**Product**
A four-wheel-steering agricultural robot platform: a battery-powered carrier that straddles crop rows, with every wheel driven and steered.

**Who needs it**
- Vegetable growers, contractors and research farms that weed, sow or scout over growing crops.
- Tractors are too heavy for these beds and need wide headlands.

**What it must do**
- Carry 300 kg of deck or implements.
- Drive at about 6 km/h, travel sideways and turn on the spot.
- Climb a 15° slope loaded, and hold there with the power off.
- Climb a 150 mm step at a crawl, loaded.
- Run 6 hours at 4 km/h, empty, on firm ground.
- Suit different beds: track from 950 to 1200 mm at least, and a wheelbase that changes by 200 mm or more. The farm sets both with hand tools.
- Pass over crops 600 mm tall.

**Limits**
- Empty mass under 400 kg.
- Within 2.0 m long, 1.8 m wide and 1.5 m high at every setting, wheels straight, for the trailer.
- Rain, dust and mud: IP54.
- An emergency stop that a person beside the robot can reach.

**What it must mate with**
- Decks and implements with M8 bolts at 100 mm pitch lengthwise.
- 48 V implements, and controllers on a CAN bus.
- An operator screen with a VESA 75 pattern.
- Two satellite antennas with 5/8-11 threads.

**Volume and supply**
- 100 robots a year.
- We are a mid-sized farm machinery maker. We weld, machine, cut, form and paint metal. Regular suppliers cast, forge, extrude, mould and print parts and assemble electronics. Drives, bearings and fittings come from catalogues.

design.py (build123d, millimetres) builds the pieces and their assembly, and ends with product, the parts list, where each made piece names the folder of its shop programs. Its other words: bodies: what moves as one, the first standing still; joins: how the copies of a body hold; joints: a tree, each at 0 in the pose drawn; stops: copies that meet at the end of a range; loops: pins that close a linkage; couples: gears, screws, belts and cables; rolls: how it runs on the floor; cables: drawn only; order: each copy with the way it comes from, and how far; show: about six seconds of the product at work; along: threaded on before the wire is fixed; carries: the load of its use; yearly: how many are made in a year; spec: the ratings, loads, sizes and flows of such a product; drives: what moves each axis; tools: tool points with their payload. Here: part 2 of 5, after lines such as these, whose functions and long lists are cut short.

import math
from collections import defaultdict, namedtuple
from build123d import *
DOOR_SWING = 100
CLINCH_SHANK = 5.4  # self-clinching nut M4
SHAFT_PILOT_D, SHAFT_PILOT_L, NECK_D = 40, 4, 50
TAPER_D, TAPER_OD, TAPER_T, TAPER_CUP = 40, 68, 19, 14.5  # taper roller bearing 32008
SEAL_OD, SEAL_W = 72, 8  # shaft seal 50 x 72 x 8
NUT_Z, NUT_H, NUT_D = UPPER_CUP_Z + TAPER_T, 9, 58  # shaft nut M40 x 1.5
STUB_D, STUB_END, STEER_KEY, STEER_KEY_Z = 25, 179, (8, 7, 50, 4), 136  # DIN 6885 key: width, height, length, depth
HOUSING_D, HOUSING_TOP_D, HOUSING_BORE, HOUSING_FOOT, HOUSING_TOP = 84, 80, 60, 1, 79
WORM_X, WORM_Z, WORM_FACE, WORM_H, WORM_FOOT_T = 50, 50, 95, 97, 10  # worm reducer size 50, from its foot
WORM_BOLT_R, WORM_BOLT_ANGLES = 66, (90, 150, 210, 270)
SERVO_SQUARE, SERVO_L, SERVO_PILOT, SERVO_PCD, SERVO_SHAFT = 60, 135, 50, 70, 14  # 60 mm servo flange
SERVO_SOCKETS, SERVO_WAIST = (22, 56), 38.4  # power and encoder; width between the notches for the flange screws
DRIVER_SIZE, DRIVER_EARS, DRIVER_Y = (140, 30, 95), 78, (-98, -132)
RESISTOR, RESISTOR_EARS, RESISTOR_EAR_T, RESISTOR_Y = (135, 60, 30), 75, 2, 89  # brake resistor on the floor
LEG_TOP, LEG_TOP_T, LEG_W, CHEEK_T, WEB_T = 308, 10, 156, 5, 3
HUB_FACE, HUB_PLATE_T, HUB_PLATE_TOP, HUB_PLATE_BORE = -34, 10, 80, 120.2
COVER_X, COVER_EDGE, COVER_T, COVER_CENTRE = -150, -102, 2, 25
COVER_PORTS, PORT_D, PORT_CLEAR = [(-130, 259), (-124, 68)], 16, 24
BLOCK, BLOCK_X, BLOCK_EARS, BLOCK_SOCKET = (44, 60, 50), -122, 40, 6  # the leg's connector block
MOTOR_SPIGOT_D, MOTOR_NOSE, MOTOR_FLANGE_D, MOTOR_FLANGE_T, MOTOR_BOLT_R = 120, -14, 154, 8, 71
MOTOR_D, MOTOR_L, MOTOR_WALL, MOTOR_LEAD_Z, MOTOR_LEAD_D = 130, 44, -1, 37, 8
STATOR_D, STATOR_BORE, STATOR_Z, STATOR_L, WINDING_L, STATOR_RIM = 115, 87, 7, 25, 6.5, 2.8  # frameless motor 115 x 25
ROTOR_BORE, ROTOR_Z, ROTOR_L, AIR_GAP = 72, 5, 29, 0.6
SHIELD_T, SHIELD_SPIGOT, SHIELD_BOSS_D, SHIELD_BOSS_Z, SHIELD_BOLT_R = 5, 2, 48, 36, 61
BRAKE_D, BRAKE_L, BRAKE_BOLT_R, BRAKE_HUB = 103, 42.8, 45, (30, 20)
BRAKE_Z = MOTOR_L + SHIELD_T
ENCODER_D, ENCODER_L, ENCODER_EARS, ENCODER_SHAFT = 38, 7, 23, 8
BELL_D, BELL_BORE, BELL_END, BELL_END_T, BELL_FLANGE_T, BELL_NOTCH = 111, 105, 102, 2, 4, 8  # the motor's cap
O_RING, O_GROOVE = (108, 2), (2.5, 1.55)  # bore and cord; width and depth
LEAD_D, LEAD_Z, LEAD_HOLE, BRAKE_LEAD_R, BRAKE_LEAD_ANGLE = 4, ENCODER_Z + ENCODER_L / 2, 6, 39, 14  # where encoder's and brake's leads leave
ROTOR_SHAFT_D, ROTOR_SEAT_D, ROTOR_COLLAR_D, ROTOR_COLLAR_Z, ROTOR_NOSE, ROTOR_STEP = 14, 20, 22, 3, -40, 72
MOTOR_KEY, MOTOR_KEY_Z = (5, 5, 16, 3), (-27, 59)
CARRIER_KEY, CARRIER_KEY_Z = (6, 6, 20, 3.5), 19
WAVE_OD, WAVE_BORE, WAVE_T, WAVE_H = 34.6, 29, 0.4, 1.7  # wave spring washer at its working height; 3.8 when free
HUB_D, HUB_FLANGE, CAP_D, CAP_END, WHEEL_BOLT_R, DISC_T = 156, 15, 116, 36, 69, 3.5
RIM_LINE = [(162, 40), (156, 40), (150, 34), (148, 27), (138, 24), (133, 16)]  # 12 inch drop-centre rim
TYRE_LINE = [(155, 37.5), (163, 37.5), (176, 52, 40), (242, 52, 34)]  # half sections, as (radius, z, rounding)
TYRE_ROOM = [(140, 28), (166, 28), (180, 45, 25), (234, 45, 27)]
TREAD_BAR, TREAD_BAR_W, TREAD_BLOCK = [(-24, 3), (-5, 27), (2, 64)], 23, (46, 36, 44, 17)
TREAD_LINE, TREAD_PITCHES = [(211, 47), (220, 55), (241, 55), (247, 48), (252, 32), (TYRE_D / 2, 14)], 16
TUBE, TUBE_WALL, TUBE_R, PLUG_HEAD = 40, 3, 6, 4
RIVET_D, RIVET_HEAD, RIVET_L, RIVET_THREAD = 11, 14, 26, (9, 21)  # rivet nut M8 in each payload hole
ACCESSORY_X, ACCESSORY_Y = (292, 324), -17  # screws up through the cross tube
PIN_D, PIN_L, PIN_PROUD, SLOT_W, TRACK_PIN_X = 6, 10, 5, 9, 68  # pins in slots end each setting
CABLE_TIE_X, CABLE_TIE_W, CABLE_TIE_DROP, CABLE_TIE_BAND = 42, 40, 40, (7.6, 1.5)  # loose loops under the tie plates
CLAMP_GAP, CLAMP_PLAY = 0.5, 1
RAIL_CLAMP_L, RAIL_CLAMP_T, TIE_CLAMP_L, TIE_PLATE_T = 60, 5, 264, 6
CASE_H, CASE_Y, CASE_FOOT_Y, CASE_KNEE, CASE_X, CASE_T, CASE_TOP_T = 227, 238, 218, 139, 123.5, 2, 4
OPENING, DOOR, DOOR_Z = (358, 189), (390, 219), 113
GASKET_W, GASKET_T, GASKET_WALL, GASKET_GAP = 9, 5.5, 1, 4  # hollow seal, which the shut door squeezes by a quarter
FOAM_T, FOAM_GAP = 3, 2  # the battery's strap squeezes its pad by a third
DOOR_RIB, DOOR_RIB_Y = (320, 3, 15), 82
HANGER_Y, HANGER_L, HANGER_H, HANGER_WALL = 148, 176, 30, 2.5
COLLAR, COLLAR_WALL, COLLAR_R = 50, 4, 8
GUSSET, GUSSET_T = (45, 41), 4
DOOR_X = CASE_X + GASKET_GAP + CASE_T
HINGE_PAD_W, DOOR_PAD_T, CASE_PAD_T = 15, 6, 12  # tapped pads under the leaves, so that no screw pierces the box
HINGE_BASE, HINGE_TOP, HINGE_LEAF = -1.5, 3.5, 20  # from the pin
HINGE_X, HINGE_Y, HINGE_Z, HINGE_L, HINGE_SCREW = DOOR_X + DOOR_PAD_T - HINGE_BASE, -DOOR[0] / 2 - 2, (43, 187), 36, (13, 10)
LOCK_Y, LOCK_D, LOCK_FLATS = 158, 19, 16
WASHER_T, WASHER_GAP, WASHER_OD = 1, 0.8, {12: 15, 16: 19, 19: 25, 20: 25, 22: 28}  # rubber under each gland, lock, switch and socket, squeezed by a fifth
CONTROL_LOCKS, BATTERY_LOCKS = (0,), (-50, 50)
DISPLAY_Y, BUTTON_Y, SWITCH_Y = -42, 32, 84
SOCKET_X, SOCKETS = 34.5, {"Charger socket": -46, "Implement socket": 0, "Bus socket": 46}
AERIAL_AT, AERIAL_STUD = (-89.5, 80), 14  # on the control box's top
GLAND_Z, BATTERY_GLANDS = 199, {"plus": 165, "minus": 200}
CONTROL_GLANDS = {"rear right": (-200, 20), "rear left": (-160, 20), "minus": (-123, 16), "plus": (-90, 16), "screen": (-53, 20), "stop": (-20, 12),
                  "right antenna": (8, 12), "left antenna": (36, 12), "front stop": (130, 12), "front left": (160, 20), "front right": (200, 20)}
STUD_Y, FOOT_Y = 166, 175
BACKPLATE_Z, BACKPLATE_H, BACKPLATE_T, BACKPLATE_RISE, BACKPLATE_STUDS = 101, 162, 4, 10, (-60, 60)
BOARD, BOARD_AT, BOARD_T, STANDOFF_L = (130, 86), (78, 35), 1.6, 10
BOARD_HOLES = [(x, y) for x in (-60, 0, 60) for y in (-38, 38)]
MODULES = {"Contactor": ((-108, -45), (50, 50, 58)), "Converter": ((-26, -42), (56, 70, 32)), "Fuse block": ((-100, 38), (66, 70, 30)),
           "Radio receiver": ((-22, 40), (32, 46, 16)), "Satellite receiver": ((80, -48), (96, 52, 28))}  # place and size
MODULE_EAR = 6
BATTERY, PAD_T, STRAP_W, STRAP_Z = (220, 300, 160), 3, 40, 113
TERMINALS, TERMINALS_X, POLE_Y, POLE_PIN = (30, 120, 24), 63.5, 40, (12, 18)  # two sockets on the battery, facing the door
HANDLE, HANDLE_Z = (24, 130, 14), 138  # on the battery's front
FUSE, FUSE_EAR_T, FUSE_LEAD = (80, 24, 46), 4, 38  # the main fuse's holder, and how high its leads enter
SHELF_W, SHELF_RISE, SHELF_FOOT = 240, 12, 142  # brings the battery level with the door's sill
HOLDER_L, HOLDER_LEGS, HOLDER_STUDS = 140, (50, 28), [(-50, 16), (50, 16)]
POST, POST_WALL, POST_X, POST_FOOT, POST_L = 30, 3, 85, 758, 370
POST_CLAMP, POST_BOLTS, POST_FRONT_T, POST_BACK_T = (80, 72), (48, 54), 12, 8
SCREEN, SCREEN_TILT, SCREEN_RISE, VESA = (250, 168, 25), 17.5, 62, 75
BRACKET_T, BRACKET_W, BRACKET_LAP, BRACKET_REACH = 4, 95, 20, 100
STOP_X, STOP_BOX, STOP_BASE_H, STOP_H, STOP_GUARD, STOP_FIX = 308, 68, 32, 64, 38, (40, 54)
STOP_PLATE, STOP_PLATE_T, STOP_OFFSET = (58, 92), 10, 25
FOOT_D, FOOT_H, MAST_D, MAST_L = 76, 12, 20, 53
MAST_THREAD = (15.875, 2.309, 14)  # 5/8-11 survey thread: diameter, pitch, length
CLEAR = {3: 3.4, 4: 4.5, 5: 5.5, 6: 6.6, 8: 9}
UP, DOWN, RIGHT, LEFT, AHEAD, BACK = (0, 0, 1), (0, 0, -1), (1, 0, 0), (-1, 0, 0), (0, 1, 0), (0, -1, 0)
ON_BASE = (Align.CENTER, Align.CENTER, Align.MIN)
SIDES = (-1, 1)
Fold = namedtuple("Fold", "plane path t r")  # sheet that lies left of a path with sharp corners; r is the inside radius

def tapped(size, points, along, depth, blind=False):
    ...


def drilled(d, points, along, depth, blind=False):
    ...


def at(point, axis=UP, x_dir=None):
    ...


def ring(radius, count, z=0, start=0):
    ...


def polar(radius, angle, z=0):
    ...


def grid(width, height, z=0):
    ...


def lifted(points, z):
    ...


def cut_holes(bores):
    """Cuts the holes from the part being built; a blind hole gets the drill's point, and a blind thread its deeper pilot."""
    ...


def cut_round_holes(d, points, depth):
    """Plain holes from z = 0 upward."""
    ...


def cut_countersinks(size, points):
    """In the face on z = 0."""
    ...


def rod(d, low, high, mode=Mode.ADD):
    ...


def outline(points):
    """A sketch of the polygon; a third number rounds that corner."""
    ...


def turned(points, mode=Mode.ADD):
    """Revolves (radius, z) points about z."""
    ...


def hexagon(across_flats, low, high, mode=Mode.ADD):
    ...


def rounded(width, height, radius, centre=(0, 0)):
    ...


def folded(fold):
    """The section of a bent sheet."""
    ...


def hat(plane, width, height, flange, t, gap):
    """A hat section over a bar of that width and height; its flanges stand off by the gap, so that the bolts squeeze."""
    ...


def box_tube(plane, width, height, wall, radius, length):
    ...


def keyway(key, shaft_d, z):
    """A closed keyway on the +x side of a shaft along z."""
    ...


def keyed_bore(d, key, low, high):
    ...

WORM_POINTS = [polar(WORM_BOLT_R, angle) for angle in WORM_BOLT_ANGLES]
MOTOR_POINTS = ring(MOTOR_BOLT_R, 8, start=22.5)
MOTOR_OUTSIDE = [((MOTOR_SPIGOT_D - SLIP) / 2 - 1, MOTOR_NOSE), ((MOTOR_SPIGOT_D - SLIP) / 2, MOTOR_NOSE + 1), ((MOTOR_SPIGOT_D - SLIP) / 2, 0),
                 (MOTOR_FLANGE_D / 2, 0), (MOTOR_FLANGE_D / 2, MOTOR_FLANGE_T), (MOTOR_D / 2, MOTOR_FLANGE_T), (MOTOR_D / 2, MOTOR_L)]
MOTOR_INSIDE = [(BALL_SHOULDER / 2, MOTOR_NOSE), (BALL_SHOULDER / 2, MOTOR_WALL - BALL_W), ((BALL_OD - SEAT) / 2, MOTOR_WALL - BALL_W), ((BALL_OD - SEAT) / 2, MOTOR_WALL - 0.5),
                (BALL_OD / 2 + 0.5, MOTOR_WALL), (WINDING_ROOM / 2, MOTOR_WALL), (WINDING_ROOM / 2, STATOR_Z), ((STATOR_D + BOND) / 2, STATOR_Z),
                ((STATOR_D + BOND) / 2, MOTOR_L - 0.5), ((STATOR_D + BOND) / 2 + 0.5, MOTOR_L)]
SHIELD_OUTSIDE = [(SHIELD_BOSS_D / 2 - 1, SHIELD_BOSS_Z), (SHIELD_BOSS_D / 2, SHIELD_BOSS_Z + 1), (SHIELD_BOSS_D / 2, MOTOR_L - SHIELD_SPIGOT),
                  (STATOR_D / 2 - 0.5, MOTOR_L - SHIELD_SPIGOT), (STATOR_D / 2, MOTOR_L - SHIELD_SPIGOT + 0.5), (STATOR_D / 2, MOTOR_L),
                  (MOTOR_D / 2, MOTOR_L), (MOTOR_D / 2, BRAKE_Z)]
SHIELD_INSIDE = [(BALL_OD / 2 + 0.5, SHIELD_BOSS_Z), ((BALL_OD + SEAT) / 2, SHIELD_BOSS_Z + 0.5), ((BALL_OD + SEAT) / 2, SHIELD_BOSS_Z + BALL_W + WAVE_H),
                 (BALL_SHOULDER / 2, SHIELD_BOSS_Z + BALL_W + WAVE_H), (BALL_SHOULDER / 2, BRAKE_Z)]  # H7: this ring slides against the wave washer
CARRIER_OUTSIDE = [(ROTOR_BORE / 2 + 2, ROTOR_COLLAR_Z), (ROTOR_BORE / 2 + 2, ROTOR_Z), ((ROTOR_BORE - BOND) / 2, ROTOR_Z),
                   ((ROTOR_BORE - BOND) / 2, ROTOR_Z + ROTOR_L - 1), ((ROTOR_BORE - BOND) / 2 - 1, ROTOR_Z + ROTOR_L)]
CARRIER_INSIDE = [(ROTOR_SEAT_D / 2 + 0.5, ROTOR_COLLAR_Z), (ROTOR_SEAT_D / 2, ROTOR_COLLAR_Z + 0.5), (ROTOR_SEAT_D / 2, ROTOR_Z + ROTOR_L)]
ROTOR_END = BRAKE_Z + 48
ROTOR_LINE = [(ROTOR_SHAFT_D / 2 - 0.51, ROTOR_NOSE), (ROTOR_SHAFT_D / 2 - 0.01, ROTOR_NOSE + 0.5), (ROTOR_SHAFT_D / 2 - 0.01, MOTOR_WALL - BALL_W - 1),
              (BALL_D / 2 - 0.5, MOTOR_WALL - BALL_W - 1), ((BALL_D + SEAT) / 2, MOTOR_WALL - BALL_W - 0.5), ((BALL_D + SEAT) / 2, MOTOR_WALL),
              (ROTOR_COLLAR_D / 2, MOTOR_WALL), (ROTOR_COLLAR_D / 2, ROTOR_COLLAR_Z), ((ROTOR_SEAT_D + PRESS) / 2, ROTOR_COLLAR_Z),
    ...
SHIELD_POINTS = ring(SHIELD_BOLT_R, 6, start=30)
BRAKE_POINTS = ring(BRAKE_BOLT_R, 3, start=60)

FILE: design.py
MOTOR_HOLES = (drilled(CLEAR[6], MOTOR_POINTS, UP, MOTOR_FLANGE_T)
               + tapped(4, [(x, y, MOTOR_L) for x, y, _ in SHIELD_POINTS], DOWN, 9, blind=True)
               + drilled(MOTOR_LEAD_D, [(MOTOR_D / 2, 0, MOTOR_LEAD_Z)], LEFT, 10))  # potted with sealant round the lead; the sealant is left out
SHIELD_HOLES = (drilled(CLEAR[4], [(x, y, BRAKE_Z) for x, y, _ in SHIELD_POINTS], DOWN, SHIELD_T)
                + tapped(5, [(x, y, BRAKE_Z) for x, y, _ in BRAKE_POINTS], DOWN, SHIELD_T + SHIELD_SPIGOT))


def make_motor_housing():
    with BuildPart() as housing:
        turned(MOTOR_OUTSIDE + MOTOR_INSIDE[::-1])
        cut_holes(MOTOR_HOLES)
    return housing.part


def make_end_shield():
    """Steel, because the brake's disc rubs on its back."""
    with BuildPart() as shield:
        turned(SHIELD_OUTSIDE + SHIELD_INSIDE[::-1])
        cut_holes(SHIELD_HOLES)
    return shield.part


BELL_OUTSIDE = [(BELL_D / 2 - 1, BELL_END), (BELL_D / 2, BELL_END - 1), (BELL_D / 2, BRAKE_Z + BELL_FLANGE_T), (MOTOR_D / 2, BRAKE_Z + BELL_FLANGE_T), (MOTOR_D / 2, BRAKE_Z)]
BELL_INSIDE = [(BELL_BORE / 2 + 0.3, BRAKE_Z), (BELL_BORE / 2, BRAKE_Z + 0.3), (BELL_BORE / 2, BELL_END - BELL_END_T)]
SHIELD_SCREWS, BELL_SCREWS = SHIELD_POINTS[::2], SHIELD_POINTS[1::2]
LEAD_ANGLES = (0, BRAKE_LEAD_ANGLE)
BELL_HOLES = (drilled(CLEAR[4], lifted(BELL_SCREWS, BRAKE_Z), UP, BELL_FLANGE_T)
              + [bore for angle in LEAD_ANGLES for bore in drilled(LEAD_HOLE, [polar(BELL_D / 2, angle, LEAD_Z)], polar(-1, angle), 4)])


def make_motor_cap():
    """Shuts brake and encoder in, on an O-ring against the end shield; its notches pass the shield's own three screws."""
    with BuildPart() as cap:
        turned([(0, BELL_END), *BELL_OUTSIDE, *BELL_INSIDE, (0, BELL_END - BELL_END_T)])
        with BuildSketch(Plane.XY.offset(BRAKE_Z)):
            Circle((sum(O_RING) + O_GROOVE[0]) / 2)
            Circle((sum(O_RING) - O_GROOVE[0]) / 2, mode=Mode.SUBTRACT)
        extrude(amount=O_GROOVE[1], mode=Mode.SUBTRACT)
        with BuildSketch(Plane.XY.offset(BRAKE_Z)):
            for x, y, _ in SHIELD_SCREWS:
                SlotCenterPoint((1.1 * x, 1.1 * y), (x, y), BELL_NOTCH)
        extrude(amount=BELL_FLANGE_T, mode=Mode.SUBTRACT)
        cut_holes(BELL_HOLES)
    return cap.part


def make_rotor_carrier():
    with BuildPart() as carrier:
        turned(CARRIER_OUTSIDE + CARRIER_INSIDE[::-1])
        keyed_bore(ROTOR_SEAT_D, CARRIER_KEY, ROTOR_COLLAR_Z, ROTOR_Z + ROTOR_L)
    return carrier.part


def make_rotor_shaft():
    with BuildPart() as shaft:
        turned([(0, ROTOR_NOSE), *ROTOR_LINE, (0, ROTOR_END)])
        for z in MOTOR_KEY_Z:
            keyway(MOTOR_KEY, ROTOR_SHAFT_D, z)
        keyway(CARRIER_KEY, ROTOR_SEAT_D, CARRIER_KEY_Z)
    return shaft.part


# ======== Side boxes ========
CASE_HALF = [(CASE_FOOT_Y, 0), (CASE_Y, CASE_KNEE), (CASE_Y, CASE_H)]
CASE_FOLD = Fold(Plane.YZ, [(-y, z) for y, z in CASE_HALF[::-1]] + CASE_HALF, CASE_T, CASE_T)
STRAP_FOLD = hat(Plane.XZ, BATTERY[1] + CLAMP_PLAY, BATTERY[0] + FOAM_GAP, FOOT_Y, CASE_T, 0)
SHELF_FOLD = hat(Plane.YZ, SHELF_W, SHELF_RISE, SHELF_FOOT, CASE_T, 0)
HOLDER_FOLD = Fold(Plane.YZ, [(0, HOLDER_LEGS[0]), (0, 0), (HOLDER_LEGS[1], 0)], CASE_T, CASE_T)
BACKPLATE_FACE = BACKPLATE_RISE + BACKPLATE_T


def hinge_points(side):
    """Screw holes of the hinges' fixed (-1) or moving (1) leaves."""
    return [(HINGE_Y + side * HINGE_SCREW[0], height + off * HINGE_SCREW[1], 0) for height in HINGE_Z for off in SIDES]


def module_points(name):
    (x, y), size = MODULES[name]
    return [(x + side * (size[0] / 2 + MODULE_EAR), y) for side in SIDES]


BOARD_POINTS = [(BOARD_AT[0] + x, BOARD_AT[1] + y) for x, y in BOARD_HOLES]
COLLAR_HOLES = drilled(10.5, [(-COLLAR / 2, 0, COLLAR / 2)], RIGHT, COLLAR_WALL)  # pilot of a DIN 929 M8 weld nut
BACKPLATE_HOLES = (tapped(4, [(*p, BACKPLATE_T) for name in MODULES for p in module_points(name)], DOWN, BACKPLATE_T)
                   + tapped(3, [(*p, BACKPLATE_T) for p in BOARD_POINTS], DOWN, BACKPLATE_T))


def make_case_wrap():
    with BuildPart() as wrap:
        extrude(folded(CASE_FOLD), CASE_X - CASE_T, both=True)
    return wrap.part


def case_side():
    foot, knee, top = CASE_HALF
    half = [(*foot, 2 * CASE_T), (*knee, 2 * CASE_T), top]
    return outline(half + [(-p[0], *p[1:]) for p in half[::-1]])


def make_case_front():
    with BuildPart() as front:
        extrude(case_side(), CASE_T)
        extrude(rounded(*OPENING, 3, (0, DOOR_Z)), CASE_T, mode=Mode.SUBTRACT)
    return front.part


def pad_holes(thickness):
    return tapped(4, [(0, side * HINGE_SCREW[1], thickness) for side in SIDES], DOWN, thickness)


def make_hinge_pad(thickness):
    with BuildPart() as pad:
        Box(HINGE_PAD_W, HINGE_L, thickness, align=ON_BASE)
        cut_holes(pad_holes(thickness))
    return pad.part


def make_door_rib():
    """Keeps the door flat against its seal"""
    with BuildPart() as rib:
        Box(*DOOR_RIB, align=ON_BASE)
    return rib.part


def make_control_back():
    with BuildPart() as back:
        extrude(case_side(), CASE_T)
        for y, size in CONTROL_GLANDS.values():
            cut_round_holes(size + 0.4, [(y, GLAND_Z)], CASE_T)
    return back.part


def make_battery_back():
    with BuildPart() as back:
        extrude(case_side(), CASE_T)
        cut_round_holes(16.4, [(y, GLAND_Z) for y in BATTERY_GLANDS.values()], CASE_T)
    return back.part


def make_battery_top():
    with BuildPart() as top:
        Box(2 * (CASE_X - CASE_T), 2 * (CASE_Y - CASE_T), CASE_TOP_T, align=ON_BASE)
    return top.part


def make_control_top():
    with BuildPart() as top:
        add(make_battery_top())
        cut_round_holes(22.4, [(SOCKET_X, y) for y in SOCKETS.values()], CASE_TOP_T)
        cut_round_holes(16.4, [AERIAL_AT], CASE_TOP_T)
    return top.part


def make_hanger():
    with BuildPart() as hanger:
        box_tube(Plane(origin=(0, 0, HANGER_H / 2), x_dir=AHEAD, z_dir=RIGHT), TUBE, HANGER_H, HANGER_WALL, 2 * HANGER_WALL, HANGER_L)
    return hanger.part


def make_hanger_collar():
    with BuildPart() as collar:
        box_tube(Plane(origin=(0, 0, COLLAR / 2), x_dir=RIGHT, z_dir=BACK), COLLAR, COLLAR, COLLAR_WALL, COLLAR_R, TUBE)
        cut_holes(COLLAR_HOLES)
    return collar.part


def make_hanger_gusset():
    with BuildPart() as gusset:
        extrude(outline([(0, 0), (GUSSET[0], 0), (GUSSET[0], GUSSET_T), (GUSSET_T, GUSSET[1]), (0, GUSSET[1])]), GUSSET_T)
    return gusset.part


def door_blank(locks):
    with BuildPart() as door:
        extrude(rounded(*DOOR, 4), CASE_T)
        with BuildSketch():  # cam lock: 19 with two flats
            with Locations(*[(LOCK_Y, y) for y in locks]):
                Circle(LOCK_D / 2 + 0.15)
                Rectangle(2 * LOCK_D, LOCK_FLATS + 0.3, mode=Mode.INTERSECT)
        extrude(amount=CASE_T, mode=Mode.SUBTRACT)
    return door.part


def make_control_door():
    with BuildPart() as door:
        add(door_blank(CONTROL_LOCKS))
        cut_round_holes(22.4, [(DISPLAY_Y, 0), (SWITCH_Y, 0)], CASE_T)  # 22 mm panel holes
        cut_round_holes(16.3, [(BUTTON_Y, 0)], CASE_T)
    return door.part


def make_battery_door():
    return door_blank(BATTERY_LOCKS)


def make_backplate():
    with BuildPart() as plate:
        extrude(rounded(2 * FOOT_Y, BACKPLATE_H, 4), BACKPLATE_T)
        cut_round_holes(7, [(side * STUD_Y, y) for side in SIDES for y in BACKPLATE_STUDS], BACKPLATE_T)
        cut_holes(BACKPLATE_HOLES)
    return plate.part


def make_strap_pad():
    with BuildPart() as pad:
        extrude(rounded(BATTERY[1] - 20, STRAP_W - 4, 3), FOAM_T)
    return pad.part


def make_battery_strap():
    with BuildPart() as strap:
        extrude(folded(STRAP_FOLD), STRAP_W / 2, both=True)
        cut_round_holes(8, [(side * STUD_Y, 0) for side in SIDES], 2 * CASE_T)
    return strap.part


def make_battery_shelf():
    with BuildPart() as shelf:
        extrude(folded(SHELF_FOLD), (BATTERY[0] - 6) / 2, both=True)
    return shelf.part


def make_battery_holder():
    """An angle that the battery slides under"""
    with BuildPart() as holder:
        extrude(folded(HOLDER_FOLD), HOLDER_L / 2, both=True)
        cut_round_holes(8, HOLDER_STUDS, CASE_T)
    return holder.part


def make_battery_pad():
    """Slippery, so that the battery slides out with 46 N"""
    with BuildPart() as pad:
        extrude(rounded(BATTERY[0] - 10, SHELF_W - 10, 8), PAD_T)
    return pad.part


def make_controller_board():
    with BuildPart() as board:
        extrude(rounded(*BOARD, 3), BOARD_T)
        cut_round_holes(3.2, BOARD_HOLES, BOARD_T)
    return board.part


# ======== Screen, stop button and antenna mounts ========
TILT = Vector(0, math.sin(math.radians(SCREEN_TILT)), math.cos(math.radians(SCREEN_TILT)))
BRACKET_BACK = Plane(origin=TILT * SCREEN_RISE, x_dir=RIGHT, z_dir=(0, -TILT.Z, TILT.Y))
POST_CLAMP_HOLES = tapped(6, grid(*POST_BOLTS, POST_FRONT_T), DOWN, POST_FRONT_T)
POST_STRAP_HOLES = drilled(CLEAR[6], grid(*POST_BOLTS, POST_BACK_T), DOWN, POST_BACK_T)
STOP_SCREWS = [(side * STOP_FIX[0] / 2, side * STOP_FIX[1] / 2, 0) for side in SIDES]
STOP_PLATE_SCREWS = [(x - STOP_X, ACCESSORY_Y - STOP_OFFSET, 0) for x in ACCESSORY_X]
STOP_PLATE_HOLES = tapped(5, STOP_PLATE_SCREWS, UP, STOP_PLATE_T) + drilled(CLEAR[4], STOP_SCREWS, UP, STOP_PLATE_T)
MAST_HOLES = tapped(8, [(0, 0, 0)], UP, 14, blind=True)
MAST_RELIEF = (12.6, 4)


def make_screen_post():
    with BuildPart() as post:
        box_tube(Plane.XY.offset(POST_L / 2), POST, POST, POST_WALL, POST_WALL + 1, POST_L)
    return post.part


def make_post_clamp():
    with BuildPart() as plate:
        extrude(rounded(*POST_CLAMP, 4), POST_FRONT_T)
        cut_holes(POST_CLAMP_HOLES)
    return plate.part


def make_post_strap():
    with BuildPart() as plate:
        extrude(rounded(*POST_CLAMP, 4), POST_BACK_T)
        cut_holes(POST_STRAP_HOLES)
    return plate.part


def make_screen_bracket():
    with BuildPart() as bracket:
        extrude(rounded(BRACKET_W, BRACKET_W, 8), BRACKET_T)
        cut_round_holes(CLEAR[4], grid(VESA, VESA), BRACKET_T)  # VESA 75
    return bracket.part


def make_screen_gusset():
    """Laps the post's top, and gives the bracket its tilt"""
    top = TILT * BRACKET_REACH
    with BuildPart() as gusset:
        extrude(outline([(0, -BRACKET_LAP), (POST, -BRACKET_LAP), (top.Y + 2 * BRACKET_T, top.Z, 3), (top.Y, top.Z), (0, 0)]), BRACKET_T)
    return gusset.part


def make_stop_plate():
    with BuildPart() as plate:
        extrude(rounded(*STOP_PLATE, 4, (0, (STOP_BOX - STOP_PLATE[1]) / 2 + 3)), STOP_PLATE_T)
        cut_holes(STOP_PLATE_HOLES)
        cut_countersinks(4, STOP_SCREWS)
    return plate.part


def make_antenna_mast():
    d, _, length = MAST_THREAD
    core, relief = MAST_RELIEF
    with BuildPart() as mast:
        turned([(0, 0), (MAST_D / 2, 0), (MAST_D / 2, MAST_L), (core / 2, MAST_L), (core / 2, MAST_L + relief), (d / 2, MAST_L + relief),
                (d / 2, MAST_L + length - 1.5), (d / 2 - 1.5, MAST_L + length), (0, MAST_L + length)])
        cut_holes(MAST_HOLES)
    return mast.part


# ======== Bought: fasteners and small parts ========
CAP_HEAD = {3: 5.5, 4: 7, 5: 8.5, 6: 10, 8: 13}
BUTTON_HEAD = {3: (5.7, 1.65), 4: (7.6, 2.2), 5: (9.5, 2.75), 6: (10.5, 3.3)}
HEX_KEY = {3: 2.5, 4: 3, 5: 4, 6: 5, 8: 6}
NUT_SIZE, WELD_NUT_H = {6: (10, 5.2), 8: (13, 6.8)}, 6.5
THIN_NUT = {12: (17, 4), 16: (19, 2.5), 19: (22, 3), 20: (26, 6), 22: (26, 2.5)}
GLAND = {12: (15, 20, 6), 16: (22, 25, 10), 20: (25, 27, 13)}  # by entry thread: spanner, height, and the cable that it is tightened on


def shank(d, length, top=0):
    return [(0, -length), (d / 2 - 0.5, -length), (d / 2, 0.5 - length), (d / 2, top)]


def make_cap_screw(d, length):
    with BuildPart() as screw:
        turned([*shank(d, length), (CAP_HEAD[d] / 2, 0), (CAP_HEAD[d] / 2, 0.9 * d), (0.45 * CAP_HEAD[d], d), (0, d)])
        hexagon(HEX_KEY[d], 0.45 * d, d, Mode.SUBTRACT)
    return screw.part


def make_button_screw(d, length):
    head, height = BUTTON_HEAD[d]
    with BuildPart() as screw:
        with BuildSketch(Plane.XZ):
            with BuildLine():
                Polyline((0.22 * head, height), (0, height), *shank(d, length), (head / 2, 0), (head / 2, 0.15 * height))
                RadiusArc((head / 2, 0.15 * height), (0.22 * head, height), -0.5 * head)
            make_face()
        revolve(axis=Axis.Z)
        hexagon(0.6 * d, 0.4 * height, height, Mode.SUBTRACT)
    return screw.part


def make_countersunk_screw(d, length):
    with BuildPart() as screw:
        turned([*shank(d, length, -0.62 * d), (1.12 * d, 0), (0, 0)])
        hexagon(0.62 * d, -0.4 * d, 0, Mode.SUBTRACT)
    return screw.part


def make_hex_bolt(d, length):
    flats, height = NUT_SIZE[d][0], 0.66 * d
    with BuildPart() as bolt:
        hexagon(flats, 0, height)
        turned([(0, 0), (0.58 * flats, 0), (0.58 * flats, height - 0.8), (flats / 2, height), (0, height)], Mode.INTERSECT)
        turned([*shank(d, length), (0, 0)])
    return bolt.part


def make_set_screw(d, length):
    with BuildPart() as screw:
        turned([*shank(d, length), (0, 0)])
        hexagon(d / 2, -0.39 * d, 0, Mode.SUBTRACT)
    return screw.part


def make_nut(d, flats, height):
    with BuildPart() as nut:
        hexagon(flats, 0, height)
        turned([(d / 2, 0), (flats / 2, 0), (0.58 * flats, 0.6), (0.58 * flats, height - 0.6), (flats / 2, height), (d / 2, height)], Mode.INTERSECT)
    return nut.part


def make_locking_nut(d):
    flats, height = NUT_SIZE[d]
    with BuildPart() as nut:
        add(make_nut(d, flats, height))
        turned([(d / 2, height), (0.47 * flats, height), (0.4 * flats, height + 0.3 * d), (d / 2, height + 0.3 * d)])
    return nut.part


def make_weld_nut():
    with BuildPart() as nut:
        hexagon(14, 0, WELD_NUT_H)
        rod(10.4, -1.2, 0)
        rod(8, -1.2, WELD_NUT_H, Mode.SUBTRACT)
    return nut.part


def make_clinch_nut():
    with BuildPart() as nut:
        turned([(2, -0.9), (CLINCH_SHANK / 2, -0.9), (CLINCH_SHANK / 2, 0), (3.95, 0), (3.95, 2), (2, 2)])
    return nut.part


def make_rivet_nut():
    """The fold that it throws up under the tube's wall when it is set is left out"""
    neck, end = RIVET_THREAD
    with BuildPart() as nut:
        turned([(4.5, 0), (RIVET_HEAD / 2, 0), (RIVET_D / 2, (RIVET_D - RIVET_HEAD) / 2), (RIVET_D / 2, 1 - RIVET_L), (RIVET_D / 2 - 1, -RIVET_L), (0, -RIVET_L),
                (0, -end - 2), (4, -end), (4, -neck), (4.5, -neck)])
    return nut.part


def make_o_ring():
    """At its free size, about the middle of its groove's depth."""
    with BuildPart() as seal:
        Torus(sum(O_RING) / 2, O_RING[1] / 2)
    return seal.part


def make_weld_stud(d, flange, length, collar=1):
    with BuildPart() as stud:
        turned([(0, 0), (flange / 2, 0), (flange / 2, collar), (d / 2, collar), (d / 2, length - 0.6), (d / 2 - 0.6, length), (0, length)])
    return stud.part


def make_spring_pin(length):
    """As its hole squeezes it; free, it is 6.7 across."""
    with BuildPart() as pin:
        turned([(1.8, 0), (2.7, 0), (PIN_D / 2, 1.2), (PIN_D / 2, length - 1.2), (2.7, length), (1.8, length)])
        with Locations(Rot(0, 0, 45)):
            Box(PIN_D, 0.7, length, align=(Align.MIN, Align.CENTER, Align.MIN), mode=Mode.SUBTRACT)
    return pin.part


def make_wave_washer():
    """Its crests reach 0.2 into the ring and the shoulder that it presses apart."""
    rise = (WAVE_H - WAVE_T) / 2 + 0.2
    turns = [math.radians(angle) for angle in range(0, 360, 10)]
    rims = [Edge.make_spline([(d / 2 * math.cos(a), d / 2 * math.sin(a), (WAVE_H - WAVE_T) / 2 + rise * math.cos(3 * a)) for a in turns], periodic=True) for d in (WAVE_BORE, WAVE_OD)]
    with BuildPart() as washer:
        extrude(Face.make_surface_from_curves(*rims), amount=WAVE_T, dir=UP)
    return washer.part


def make_cable_tie():
    """Hangs from the top of a tie plate, at z = 0, through two of its holes."""
    (width, thickness), half, low = CABLE_TIE_BAND, CABLE_TIE_W / 2, -TIE_PLATE_T - CABLE_TIE_DROP
    with BuildPart() as tie:
        for grow, mode in ((thickness, Mode.ADD), (0, Mode.SUBTRACT)):
            top, foot = (grow, 0.3 + grow), (low - grow, half + grow - 0.5)
            extrude(Plane.YZ * outline([(-half - grow, *top), (half + grow, *top), (half + grow, *foot), (-half - grow, *foot)]), width / 2, both=True, mode=mode)
        Box(width + 4, 9, 6, align=ON_BASE)
    return tie.part


def make_ring(bore, outside, length, edge=0.0):
    """Spacer or bearing ring standing on z = 0."""
    with BuildPart() as piece:
        rod(outside, 0, length)
        rod(bore, 0, length, Mode.SUBTRACT)
        if edge:
            chamfer(piece.edges().filter_by(GeomType.CIRCLE), edge)
    return piece.part


def make_sealing_washer(d):
    """At its free thickness, about the middle of the gap that it seals."""
    with BuildPart() as washer:
        with Locations((0, 0, (WASHER_GAP - WASHER_T) / 2)):
            add(make_ring(d, WASHER_OD[d], WASHER_T))
    return washer.part

def make_key(key):
    width, height, length, _ = key
    with BuildPart() as piece:
        with BuildSketch():
            SlotOverall(length, width)
        extrude(amount=height)
        chamfer(piece.faces().filter_by(Axis.Z).edges(), 0.25)
    return piece.part


def make_standoff():
    with BuildPart() as standoff:
        hexagon(5.5, 0, STANDOFF_L)
        rod(3, -6, 0)
        rod(3, STANDOFF_L - 7, STANDOFF_L, Mode.SUBTRACT)
    return standoff.part


def make_tube_plug():
    bore = TUBE - 2 * TUBE_WALL
    with BuildPart() as plug:
        extrude(rounded(TUBE, TUBE, TUBE_R), PLUG_HEAD)
        fillet(plug.edges().group_by(Axis.Z)[-1], 1.5)
        extrude(rounded(bore, bore, TUBE_R - TUBE_WALL), -14)
        extrude(rounded(bore - 4, bore - 4, 1), -14, mode=Mode.SUBTRACT)
    return plug.part


def make_gland(d):
    flats, height, bore = GLAND[d]
    with BuildPart() as gland:
        turned([(0, -9), (d / 2, -9), (d / 2, 0), (0.48 * flats, 0), (0.48 * flats, height, 0.15 * flats), (0, height)])
        hexagon(flats, 0, 0.22 * height)
        hexagon(flats, 0.3 * height, 0.64 * height)
        rod(bore, -9, height, Mode.SUBTRACT)
    return gland.part


def make_lead_bush():
    wall = (BELL_D - BELL_BORE) / 2
    with BuildPart() as bush:
        turned([(LEAD_D / 2, 1.5), (4, 1.5, 0.6), (4, 0), (LEAD_HOLE / 2, 0), (LEAD_HOLE / 2, -wall), (3.4, -wall - 0.1), (2.7, -wall - 0.9), (LEAD_D / 2, -wall - 0.9)])
    return bush.part


def make_grommet(bore):
    with BuildPart() as grommet:
        turned([(bore / 2, 2), (10.5, 2, 0.8), (10.5, 0), (PORT_D / 2, 0), (PORT_D / 2, -COVER_T), (9, -COVER_T), (PORT_D / 2 - 0.5, -COVER_T - 2.5), (bore / 2, -COVER_T - 2.5)])
    return grommet.part


# ======== Bought: steering drive ========
ROLLERS, RACE_ANGLE, ROLLER_LEAN, RACE_APEX, ROLLER_S = 22, 13.856, 12.358, -114.304, 126.157  # inside of a 32008 bearing


def make_taper_cup():
    slope = math.tan(math.radians(RACE_ANGLE))
    with BuildPart() as cup:
        turned([(0.04 - RACE_APEX * slope, 0), (TAPER_OD / 2, 0, 1), (TAPER_OD / 2, TAPER_CUP), (0.04 + (TAPER_CUP - RACE_APEX) * slope, TAPER_CUP)])
    return cup.part


def make_taper_cone():
    half = math.radians(RACE_ANGLE - ROLLER_LEAN)
    slope = math.tan(math.radians(ROLLER_LEAN) - half)
    long, low, high = 0.68 * TAPER_T, 0.13 * TAPER_T, 0.81 * TAPER_T
    r_low, r_high = ((z - RACE_APEX) * slope + 0.05 for z in (low, high))
    with BuildPart() as cone:
        with Locations(*[Rot(0, 0, 360 * k / ROLLERS) * Pos(0, 0, RACE_APEX) * Rot(0, ROLLER_LEAN, 0) * Pos(0, 0, ROLLER_S) for k in range(ROLLERS)]):
            Cone((ROLLER_S - long / 2) * math.tan(half), (ROLLER_S + long / 2) * math.tan(half), long)
        turned([(TAPER_D / 2, 0), (r_low + 0.8, 0), (r_low + 0.8, low), (r_low, low), (r_high, high), (r_high + 2.3, high), (r_high + 2.3, TAPER_T), (TAPER_D / 2, TAPER_T, 1)])
    return cone.part


def make_shaft_seal():
    r, room = NECK_D / 2, (SEAL_OD - NECK_D) / 2
    case = [(0.93, 0), (1, 0.1), (1, 0.9), (0.93, 1), (0.76, 1), (0.72, 0.95), (0.72, 0.28)]
    lips = [(0.3, 0.28), (0.25, 0.42), (0.36, 0.6), (0.36, 0.88), (0.23, 0.95), (0, 0.72), (0.205, 0.28), (0, 0.1), (0, 0.04), (0.22, 0)]
    with BuildPart() as seal:
        turned([(r + a * room, b * SEAL_W) for a, b in case] + [(r + a * SEAL_W, b * SEAL_W) for a, b in lips])
    return seal.part


def make_shaft_nut():
    with BuildPart() as nut:
        turned([(TAPER_D / 2, 0), (25, 0), (NUT_D / 2, 2), (NUT_D / 2, NUT_H), (TAPER_D / 2, NUT_H)])
        with PolarLocations(NUT_D / 2, 4):
            Box(5, 6, NUT_H, align=ON_BASE, mode=Mode.SUBTRACT)
        cut_holes(drilled(4.3, ring((TAPER_D + NUT_D) / 4, 4, NUT_H, 45), DOWN, 5))  # for a pin spanner that goes over the shaft
    return nut.part


WORM_AXIS = Plane(origin=(WORM_X, WORM_FACE, WORM_Z), x_dir=UP, z_dir=AHEAD)  # on the servo's flange
SERVO_POINTS = ring(SERVO_PCD / 2, 4, start=45)
WORM_HOLES = tapped(5, [WORM_AXIS.from_local_coords(p) for p in SERVO_POINTS], BACK, 12)


def make_worm_case():
    with BuildPart() as case:
        turned([(0, -3), (HOUSING_TOP_D / 2 - 0.02, -3), (HOUSING_TOP_D / 2 - 0.02, 0), (WORM_BOLT_R + 10, 0), (WORM_BOLT_R + 10, WORM_FOOT_T), (48, WORM_FOOT_T),
                (48, 24), (56, 28, 3), (56, 74, 3), (46, 84), (35, 84), (35, WORM_H), (0, WORM_H)])
        with Locations(WORM_AXIS):
            rod(54, -WORM_FACE - 56, -12)
            with Locations((0, 0, -12)):
                Box(SERVO_SQUARE + 6, SERVO_SQUARE + 6, 12, align=ON_BASE)
            rod(24.1, -WORM_FACE - 48, -3, Mode.SUBTRACT)
            rod(SERVO_PILOT + 0.04, -4, 0, Mode.SUBTRACT)
        rod(40.1, -3, WORM_H, Mode.SUBTRACT)
        rod(78, WORM_Z - 11.1, WORM_Z + 11.1, Mode.SUBTRACT)
        cut_round_holes(CLEAR[8], WORM_POINTS, WORM_FOOT_T)
        cut_holes(WORM_HOLES)
    return case.part


def make_worm_wheel():
    with BuildPart() as wheel:
        rod(40, -2, WORM_H)
        rod(75, WORM_Z - 11, WORM_Z + 11)
        keyed_bore(STUB_D, STEER_KEY, -2, WORM_H)
    return wheel.part


def make_worm():
    with BuildPart() as worm:
        rod(24, -WORM_FACE - 47.9, -4.5)
        keyed_bore(SERVO_SHAFT, MOTOR_KEY, -33, 0)
    return worm.part


def make_servo_case():
    with BuildPart() as case:
        extrude(rounded(SERVO_SQUARE, SERVO_SQUARE, 2), SERVO_L)
        with Locations(*grid(SERVO_WAIST + 21, SERVO_WAIST + 21, 6)):  # room for the flange screws and their key
            Box(21, 21, SERVO_L, align=ON_BASE, mode=Mode.SUBTRACT)
        rod(SERVO_PILOT, -3, 0)
        with Locations(*[(SERVO_SQUARE / 2, 0, z) for z in SERVO_SOCKETS]):
            Box(16, 22, 20, align=(Align.MIN, Align.CENTER, Align.CENTER))
        rod(SERVO_SHAFT + 0.1, -3, 100, Mode.SUBTRACT)
        rod(30, 20, 80, Mode.SUBTRACT)
        cut_round_holes(CLEAR[5], SERVO_POINTS, 6)
    return case.part


def make_servo_shaft():
    with BuildPart() as shaft:
        rod(SERVO_SHAFT, -30, 99.9)
        rod(29, 20.1, 79.9)
        with Locations((SERVO_SHAFT / 2, 0, -18)):
            Box(4, 5, 20)
    return shaft.part


def make_driver():
    length, width, height = DRIVER_SIZE
    with BuildPart() as driver:
        Box(length, width, height, align=ON_BASE)
        with Locations((0, width / 2, 6)):
            with GridLocations(10, 0, 13, 1):  # cooling fins
                Box(6, 12, height, align=ON_BASE, mode=Mode.SUBTRACT)
        Box(2 * DRIVER_EARS + 14, width, 3, align=ON_BASE)
        cut_round_holes(CLEAR[4], [(side * DRIVER_EARS, 0) for side in SIDES], 3)
    return driver.part


DRIVER_PLUGS, DRIVER_PLUG_H = (-45, 0, 45), 14


def make_driver_plugs():
    """Keyed plugs for supply and bus, for the motor, and for encoder, brake and sensor."""
    with BuildPart() as plugs:
        with Locations(*[(x, -3, DRIVER_SIZE[2]) for x in DRIVER_PLUGS]):
            Box(36, 16, DRIVER_PLUG_H, align=ON_BASE)
    return plugs.part


def make_brake_resistor():
    with BuildPart() as resistor:
        Box(*RESISTOR, align=ON_BASE)
        fillet(resistor.edges().filter_by(Axis.X).group_by(Axis.Z)[-1], 3)
        extrude(rounded(2 * RESISTOR_EARS + 15, 40, 3), RESISTOR_EAR_T)
        cut_round_holes(CLEAR[4], [(side * RESISTOR_EARS, 0) for side in SIDES], RESISTOR_EAR_T)
    return resistor.part


SENSOR_L = 42


def make_home_sensor():
    with BuildPart() as sensor:
        rod(12, 0, SENSOR_L)
        chamfer(sensor.edges().filter_by(GeomType.CIRCLE), 0.6)
    return sensor.part


# ======== Bought: wheel drive ========
def make_connector_block():
    """Hangs under the leg's top; the loop plugs in from one side, motor, brake and encoder from below.
    The socket on the other side, behind a blind grommet, takes 24 V from outside to free the brake of a dead robot."""
    with BuildPart() as block:
        extrude(rounded(*BLOCK[:2], 4), BLOCK[2])
        extrude(rounded(16, 2 * BLOCK_EARS + 12, 3), 3)
        cut_round_holes(CLEAR[4], [(0, side * BLOCK_EARS) for side in SIDES], 3)
        x, z = COVER_PORTS[0]
        for side in SIDES:
            cut_holes(drilled(PORT_D, [(x - BLOCK_X, side * BLOCK[1] / 2, LEG_TOP - LEG_TOP_T - z)], (0, -side, 0), BLOCK_SOCKET))
    return block.part


def make_stator():
    with BuildPart() as stack:
        rod(STATOR_D, 0, STATOR_L)
        rod(STATOR_BORE, 0, STATOR_L, Mode.SUBTRACT)
        with PolarLocations(STATOR_BORE / 2, 24):  # slot mouths
            Box(2.4, 1.2, STATOR_L, align=ON_BASE, mode=Mode.SUBTRACT)
    return stack.part


def make_windings():
    inner, outer = STATOR_BORE / 2 + 1.3, STATOR_D / 2 - STATOR_RIM
    with BuildPart() as windings:
        for root, tip in ((0, -WINDING_L), (STATOR_L, STATOR_L + WINDING_L)):
            turned([(inner, root), (outer, root), (outer, tip, 2), (inner, tip, 2)])
    return windings.part


def make_rotor_ring():
    with BuildPart() as rotor:
        rod(STATOR_BORE - 2 * AIR_GAP, 0, ROTOR_L)
        rod(ROTOR_BORE, 0, ROTOR_L, Mode.SUBTRACT)
        with PolarLocations(STATOR_BORE / 2 - AIR_GAP, 28):  # between the magnets
            Box(7, 0.5, ROTOR_L, align=ON_BASE, mode=Mode.SUBTRACT)
        chamfer(rotor.edges().filter_by(GeomType.CIRCLE).filter_by(lambda e: e.radius < ROTOR_BORE / 2 + 1), 0.5)
    return rotor.part


BRAKE_DISC, BRAKE_PLATE = 7, 6
ENCODER_POINTS = [(0, side * ENCODER_EARS, 0) for side in SIDES]
BRAKE_HOLES = tapped(3, [(x, y, BRAKE_L) for x, y, _ in ENCODER_POINTS], DOWN, 7)


def make_brake_body():
    with BuildPart() as body:
        turned([(BRAKE_HUB[0] / 2 + 0.5, BRAKE_DISC), (BRAKE_D / 2 - 0.5, BRAKE_DISC), (BRAKE_D / 2 - 0.5, BRAKE_DISC + BRAKE_PLATE), (BRAKE_D / 2, BRAKE_DISC + BRAKE_PLATE),
                (BRAKE_D / 2, BRAKE_L - 1), (BRAKE_D / 2 - 1, BRAKE_L), (BRAKE_HUB[0] / 2 + 0.5, BRAKE_L)])
        with Locations(*BRAKE_POINTS):  # spacer sleeves
            rod(9, 0, BRAKE_DISC)
        with PolarLocations(BRAKE_LEAD_R, 1, BRAKE_LEAD_ANGLE), Locations((0, 0, BRAKE_L)):  # the lead's outlet
            Box(10, 8, ENCODER_L, align=(Align.MAX, Align.CENTER, Align.MIN))
        cut_round_holes(5.3, BRAKE_POINTS, BRAKE_L)
        cut_holes(BRAKE_HOLES)
    return body.part


def make_brake_disc():
    with BuildPart() as disc:
        rod(2 * BRAKE_BOLT_R - 11, 0.1, BRAKE_DISC - 0.1)
        rod(BRAKE_HUB[0], 0.1, BRAKE_HUB[1])
        keyed_bore(ROTOR_SHAFT_D, MOTOR_KEY, 0, BRAKE_HUB[1])
    return disc.part


def make_encoder_case():
    with BuildPart() as case:
        rod(ENCODER_D, 0, ENCODER_L)
        extrude(rounded(8, 2 * ENCODER_EARS + 8, 3), 1.5)
        rod(14.2, 0, ENCODER_L - 1, Mode.SUBTRACT)
        rod(30, 2.9, 5.1, Mode.SUBTRACT)
        cut_round_holes(CLEAR[3], ENCODER_POINTS, 1.5)
    return case.part


def make_encoder_disc():
    with BuildPart() as disc:
        rod(14, 0.5, ENCODER_L - 2)
        rod(29, 3, 5)
        rod(ENCODER_SHAFT, 0, ENCODER_L, Mode.SUBTRACT)
    return disc.part


SPINDLE_HOLES = tapped(6, [(x, y, HUB_FACE) for x, y, _ in MOTOR_POINTS], UP, 13)
WHEEL_POINTS = ring(WHEEL_BOLT_R, 8)
HUB_HOLES = tapped(8, [(x, y, HUB_FLANGE) for x, y, _ in WHEEL_POINTS], DOWN, 16)


def make_hub_spindle():
    """The wheel hub's fixed side: flange, bearing spindle and planet carrier."""
    recess = HUB_FACE - MOTOR_NOSE - HUB_PLATE_T + 0.5
    with BuildPart() as spindle:
        turned([(MOTOR_SPIGOT_D / 2, HUB_FACE), (HUB_D / 2, HUB_FACE), (HUB_D / 2, -20), (50, -20), (50, 2), (56, 2), (56, 8), (13.05, 8), (13.05, recess), (MOTOR_SPIGOT_D / 2, recess)])
        with Locations(*ring(29.5, 3)):  # planets of the output stage
            rod(14, 8, 12)
            rod(42, 12, 28)
        cut_holes(SPINDLE_HOLES)
    return spindle.part


def make_hub_drum():
    with BuildPart() as drum:
        turned([(50.05, -19.5), (HUB_D / 2, -19.5), (HUB_D / 2, HUB_FLANGE), (CAP_D / 2, HUB_FLANGE), (CAP_D / 2, CAP_END, 2), (0, CAP_END),
                (0, 31), (51, 31), (51, 8.05), (56.1, 8.05), (56.1, 1.95), (50.05, 1.95)])
        cut_holes(HUB_HOLES)
    return drum.part


def make_hub_sun():
    with BuildPart() as sun:
        turned([(0, -29), (13, -29), (13, 8.1), (16, 8.1), (16, 11), (8, 11), (8, 30.9), (0, 30.9)])
        keyed_bore(ROTOR_SHAFT_D, MOTOR_KEY, -29, -2)
    return sun.part


RIM_FOLD = Fold(Plane.XZ, RIM_LINE + [(r, -z) for r, z in RIM_LINE[::-1]], 2.5, 2)
DISC_FOLD = Fold(Plane.XZ, [(CAP_D / 2 + 0.1, HUB_FLANGE), (86, HUB_FLANGE), (100, 25), (116, 25), (128, 14), (131, -2)], DISC_T, 8)
VALVE_SEAT = at((143, 0, 25.5), (-0.6, 0, 0.8))


def make_rim():
    with BuildPart() as rim:
        revolve(folded(RIM_FOLD), Axis.Z)
        revolve(folded(DISC_FOLD), Axis.Z)
        cut_holes(drilled(CLEAR[8], [(x, y, HUB_FLANGE) for x, y, _ in WHEEL_POINTS], UP, DISC_T))
        with Locations(VALVE_SEAT):
            rod(8, -5, 10, Mode.SUBTRACT)
    return rim.part


def make_valve():
    with BuildPart() as valve:
        turned([(0, -4), (4, -4), (4, 4), (3.2, 14), (4.2, 14), (4.2, 24, 1), (0, 24)])
    return valve.part


def both_sides(half):
    return [*half, *[(p[0], -p[1], *p[2:]) for p in half[::-1]]]


def make_tyre():
    """Bars that sweep from the crown over the shoulder alternate with short blocks, half a pitch apart on the two sides."""
    step = 360 / TREAD_PITCHES
    with BuildPart() as tyre:
        for side in SIDES:
            with BuildSketch(Plane.YZ.offset(TREAD_LINE[0][0] - 10)):
                SlotArc(Edge.make_three_point_arc(*[(y, side * z) for y, z in TREAD_BAR]), TREAD_BAR_W)
                with Locations((TREAD_BLOCK[0], side * TREAD_BLOCK[1])):
                    SlotOverall(*TREAD_BLOCK[2:], rotation=8 * side)
            pair = extrude(amount=60, mode=Mode.PRIVATE)
            with Locations(*[Rot(0, 0, step * (k + side / 4)) for k in range(TREAD_PITCHES)]):
                add(pair)
        turned(both_sides(TREAD_LINE), Mode.INTERSECT)
        turned(both_sides(TYRE_LINE))
        turned(both_sides(TYRE_ROOM), Mode.SUBTRACT)
        revolve(folded(RIM_FOLD), Axis.Z, mode=Mode.SUBTRACT)
    return tyre.part


# ======== Bought: door fittings and electrics ========
def hinge_leaf(side, knuckles):
    """One leaf about the pin on z; +x is away from the box. The leaves' slanted backs meet when the door is open."""
    lean = math.radians((180 - DOOR_SWING) / 2)
    root, heel = (4.3 * math.sin(lean), 4.3 * math.cos(lean)), (HINGE_TOP, HINGE_TOP / math.tan(lean))
    section = [(HINGE_BASE, 4.3), (0, 4.3), root, heel, (HINGE_TOP, HINGE_LEAF, 1.5), (HINGE_BASE, HINGE_LEAF)]
    extrude(outline([(p[0], side * p[1], *p[2:]) for p in section]), HINGE_L / 2, both=True)
    for low, high in knuckles:
        rod(8, low, high)
        with Locations((-2, side * 2.5, low)):
            Box(4, 5, high - low, align=ON_BASE)
    with Locations(*[at((HINGE_TOP, side * HINGE_SCREW[0], off * HINGE_SCREW[1]), RIGHT) for off in SIDES]):
        CounterSinkHole(CLEAR[4] / 2, 4.48, 20, 90)


def make_hinge_fixed():
    with BuildPart() as leaf:
        hinge_leaf(-1, [(-HINGE_L / 2, -8), (8, HINGE_L / 2)])
        rod(4, -8, 8)
    return leaf.part


def make_hinge_moving():
    with BuildPart() as leaf:
        hinge_leaf(1, [(-7.95, 7.95)])
        rod(4.08, -8, 8, Mode.SUBTRACT)
    return leaf.part


LOCK_L, CAM_L, CAM_W, CAM_T, CAM_RAMP = 14, 27, 18, 3, 1.8


def make_lock_barrel():
    with BuildPart() as barrel:
        rod(LOCK_D, -LOCK_L, 0)
        Box(LOCK_D, LOCK_FLATS, 2 * LOCK_L, mode=Mode.INTERSECT)
        turned([(0, 0), (12.5, 0), (12.5, 2.5), (11, 4), (0, 4)])
        rod(13.1, -LOCK_L, 4, Mode.SUBTRACT)
    return barrel.part


LOCK_HOLES = tapped(5, [(0, 0, -LOCK_L - CAM_T)], UP, 9)


def make_lock_plug():
    with BuildPart() as plug:
        rod(13, -LOCK_L - 0.1, 4)
        with Locations((0, 0, -LOCK_L - CAM_T)):
            Box(7, 7, CAM_T, align=ON_BASE)
        with Locations((0, 0, 4)):
            Box(2.3, 8, 18, mode=Mode.SUBTRACT)
        cut_holes(LOCK_HOLES)
    return plug.part


def make_lock_cam():
    """Cranked, so that it lies behind the box's front; the ramps on its tip draw the door onto its seal."""
    grip = CASE_X - CASE_T - DOOR_X - WASHER_GAP
    with BuildPart() as cam:
        extrude(folded(Fold(Plane.XZ, [(CAM_L, grip), (14, grip), (14, -LOCK_L - 0.1), (-9, -LOCK_L - 0.1)], CAM_T, 0.5)), CAM_W / 2, both=True)
        Box(7.1, 7.1, 4 * LOCK_L, mode=Mode.SUBTRACT)
        for side in SIDES:
            extrude(Plane.YZ.offset(CAM_L) * outline([(side * 3, grip), (side * CAM_W / 2, grip), (side * CAM_W / 2, grip - CAM_RAMP)]), -9, mode=Mode.SUBTRACT)
        extrude(Plane.XZ * outline([(CAM_L - 4, grip), (CAM_L, grip), (CAM_L, grip - CAM_RAMP)]), CAM_W / 2, both=True, mode=Mode.SUBTRACT)
    return cam.part


def make_door_seal():
    """Hollow strip, stuck on the door at z = 0, as the shut door flattens it: its crest reaches 0.4 into the box's front.
    At 60 N a metre it loads the locks with 35 N, and a key turns with 0.45 N m."""
    width, height = ((door + opening) / 2 for door, opening in zip(DOOR, OPENING))
    path, across = rounded(width, height, 12).face().outer_wire(), Plane(origin=(width / 2, 0, 0), x_dir=RIGHT, z_dir=BACK)
    with BuildPart() as seal:
        for inset, mode in ((0, Mode.ADD), (GASKET_WALL, Mode.SUBTRACT)):
            half, top, radius = GASKET_W / 2 - inset, GASKET_GAP + 0.4 - inset, GASKET_T / 2 - inset
            sweep(across * outline([(-half, inset), (half, inset), (half, top, radius), (-half, top, radius)]), path, mode=mode)
    return seal.part


def make_display():
    with BuildPart() as display:
        extrude(rounded(46, 30, 2), 4)
        extrude(Plane.XY.offset(3.5) * rounded(36, 20, 1), 1, mode=Mode.SUBTRACT)
        rod(22, -26, 0)
    return display.part


def make_power_button():
    with BuildPart() as button:
        turned([(0, -26), (8, -26), (8, 0), (9, 0), (9, 1.5), (8, 2.5), (6.2, 2.5), (6.2, 1.5), (6, 1.5), (6, 2.8), (0, 2.8)])
    return button.part


def make_main_switch():
    with BuildPart() as switch:
        turned([(0, -34), (11, -34), (11, 0), (15, 0), (15, 5), (13, 5), (13, 7), (15, 7), (15, 20, 1.5), (0, 20)])
    return switch.part


def make_socket():
    with BuildPart() as socket:
        turned([(0, -20), (11, -20), (11, 0), (14, 0), (14, 4), (11, 4), (11, 14), (15, 14), (15, 50, 2), (0, 50)])
    return socket.part


def make_aerial():
    with BuildPart() as aerial:
        turned([(0, -AERIAL_STUD), (8, -AERIAL_STUD), (8, 0), (27, 0), (27, 6), (22, 22, 8), (0, 22)])
    return aerial.part


def make_module(name):
    """A cased unit with two screw ears, and its plugs or studs on top."""
    length, width, height = MODULES[name][1]
    with BuildPart() as module:
        if name == "Contactor":
            rod(length, 0, height)
        else:
            extrude(rounded(length, width, 3), height)
        if name == "Converter":
            with Locations((0, 0, height)):
                with GridLocations(7, 0, 7, 1):
                    Box(4, width, 16, mode=Mode.SUBTRACT)
        elif name == "Fuse block":
            with Locations((0, 0, height)):
                with GridLocations(0, 11, 1, 6):
                    Box(20, 5, 8, align=ON_BASE)
        else:
            with Locations(*[(side * length / 4, 0, height) for side in SIDES]):
                Cylinder(4, 8, align=ON_BASE)
        extrude(rounded(length + 4 * MODULE_EAR, 16, 3), 3)
        cut_round_holes(CLEAR[4], [(side * (length / 2 + MODULE_EAR), 0) for side in SIDES], 3)
    return module.part


POLES = {name: at((TERMINALS_X + TERMINALS[0] / 2, side * POLE_Y, BATTERY[2] + TERMINALS[2] / 2), RIGHT, (0, side, 0)) for name, side in (("Plus plug", -1), ("Minus plug", 1))}
PLUG_LEAD = (28, 0, 15)


def make_battery():
    with BuildPart() as battery:
        extrude(rounded(*BATTERY[:2], 6), BATTERY[2])
        extrude(Plane.XY.offset(BATTERY[2]) * rounded(*TERMINALS[:2], 4, (TERMINALS_X, 0)), TERMINALS[2])
        cut_holes(drilled(POLE_PIN[0], [pole.position for pole in POLES.values()], LEFT, POLE_PIN[1] + 2))
        reach, width, height = HANDLE
        bow = rounded(2 * reach, width, 14) - rounded(2 * reach - 10, width - 20, 8)
        extrude(Pos(BATTERY[0] / 2, 0, HANDLE_Z) * bow, height / 2, both=True)
    return battery.part


def make_battery_plug():
    """Pulled off by hand, it parts the battery from the robot; nothing live can be touched on either half."""
    with BuildPart() as plug:
        turned([(0, -POLE_PIN[1]), (POLE_PIN[0] / 2 - 1, -POLE_PIN[1]), (POLE_PIN[0] / 2, 1 - POLE_PIN[1]), (POLE_PIN[0] / 2, 0), (11, 0), (11, 26, 2), (0, 26)])
        with Locations(at((0, 0, PLUG_LEAD[2]), RIGHT)):
            rod(16, 0, PLUG_LEAD[0])
    return plug.part


def make_main_fuse():
    """The strip fuse lies between two studs in an insulating base, under a cover; the screws that hold the base touch neither."""
    with BuildPart() as fuse:
        extrude(rounded(*FUSE[:2], 3), FUSE[2])
        extrude(rounded(2 * HOLDER_STUDS[1][0] + 16, FUSE[1] - 4, 4), FUSE_EAR_T)
        cut_round_holes(CLEAR[6], [(x, 0) for x, _ in HOLDER_STUDS], FUSE_EAR_T)
    return fuse.part


SCREEN_HOLES = tapped(4, grid(VESA, VESA), UP, 8)
SCREEN_PLUG, SCREEN_WINDOW = (95, -38, -17), (222, 138)
BUMPER_L, BUMPER_T, BOOT_L, BOOT_DROOP = 30, 2, 80, 30
BOOT_AT = at(Vector(SCREEN_PLUG) + Vector(14, 0, 0), polar(1, -BOOT_DROOP))


def make_screen_case():
    width, height, depth = SCREEN
    with BuildPart() as case:
        extrude(rounded(width, height, 12), depth)
        fillet(case.faces().filter_by(Axis.Z).edges(), 4)
        seam = Plane.XY.offset(depth / 2)  # between the front and the back shell
        extrude(seam * (rounded(width + 2, height + 2, 13) - rounded(width - 1.6, height - 1.6, 11.2)), 0.4, both=True, mode=Mode.SUBTRACT)
        with BuildPart():  # corner bumpers
            extrude(rounded(width + 2 * BUMPER_T, height + 2 * BUMPER_T, 12 + BUMPER_T), depth + BUMPER_T / 2)
            fillet(faces().filter_by(Axis.Z).edges(), 4)
            Box(width - 2 * BUMPER_L, 2 * height, 4 * depth, mode=Mode.SUBTRACT)
            Box(2 * width, height - 2 * BUMPER_L, 4 * depth, mode=Mode.SUBTRACT)
        extrude(Plane.XY.offset(depth - 8) * rounded(70, 12, 3, (0, 4 - height / 2)), 8 + BUMPER_T / 2)  # lip under the window
        extrude(Plane.XY.offset(depth - 3) * rounded(*SCREEN_WINDOW, 2), 3 + BUMPER_T, mode=Mode.SUBTRACT)
        with Locations(BOOT_AT):  # the plug's boot
            rod(30, -10, 0)
            Cone(15, 9, BOOT_L, align=ON_BASE)
        with Locations(SCREEN_PLUG[:2]):
            Box(28, 36, -2 * SCREEN_PLUG[2], align=(Align.CENTER, Align.CENTER, Align.MAX))
        cut_holes(SCREEN_HOLES)
    return case.part


def make_screen_screw():
    with BuildPart() as head:
        turned([(0, 0), (3.5, 0), (3.5, 1.5, 1), (0, 1.5)])
        hexagon(2.5, 0.5, 1.5, Mode.SUBTRACT)
    return head.part


def make_screen_glass():
    with BuildPart() as glass:
        extrude(Plane.XY.offset(SCREEN[2] - 2) * rounded(*[size - 2.4 for size in SCREEN_WINDOW], 1), 1.5)
    return glass.part


def make_screen_gasket():
    with BuildPart() as gasket:
        bed = Plane.XY.offset(SCREEN[2] - 3)
        extrude(bed * rounded(*SCREEN_WINDOW, 2), 1)
        extrude(bed * rounded(*[size - 12 for size in SCREEN_WINDOW], 2), 1, mode=Mode.SUBTRACT)
    return gasket.part


STOP_HOLES = tapped(4, STOP_SCREWS, UP, 8) + tapped(12, [(0, STOP_BOX / 2, STOP_BASE_H / 2)], BACK, 10)


def make_stop_base():
    with BuildPart() as base:
        extrude(rounded(STOP_BOX, STOP_BOX, 5), STOP_BASE_H)
        extrude(Plane.XY.offset(10) * rounded(STOP_BOX - 6, STOP_BOX - 22, 3), STOP_BASE_H, mode=Mode.SUBTRACT)
        cut_holes(STOP_HOLES + drilled(GLAND[12][2], [STOP_HOLES[-1].at], BACK, 14))
    return base.part
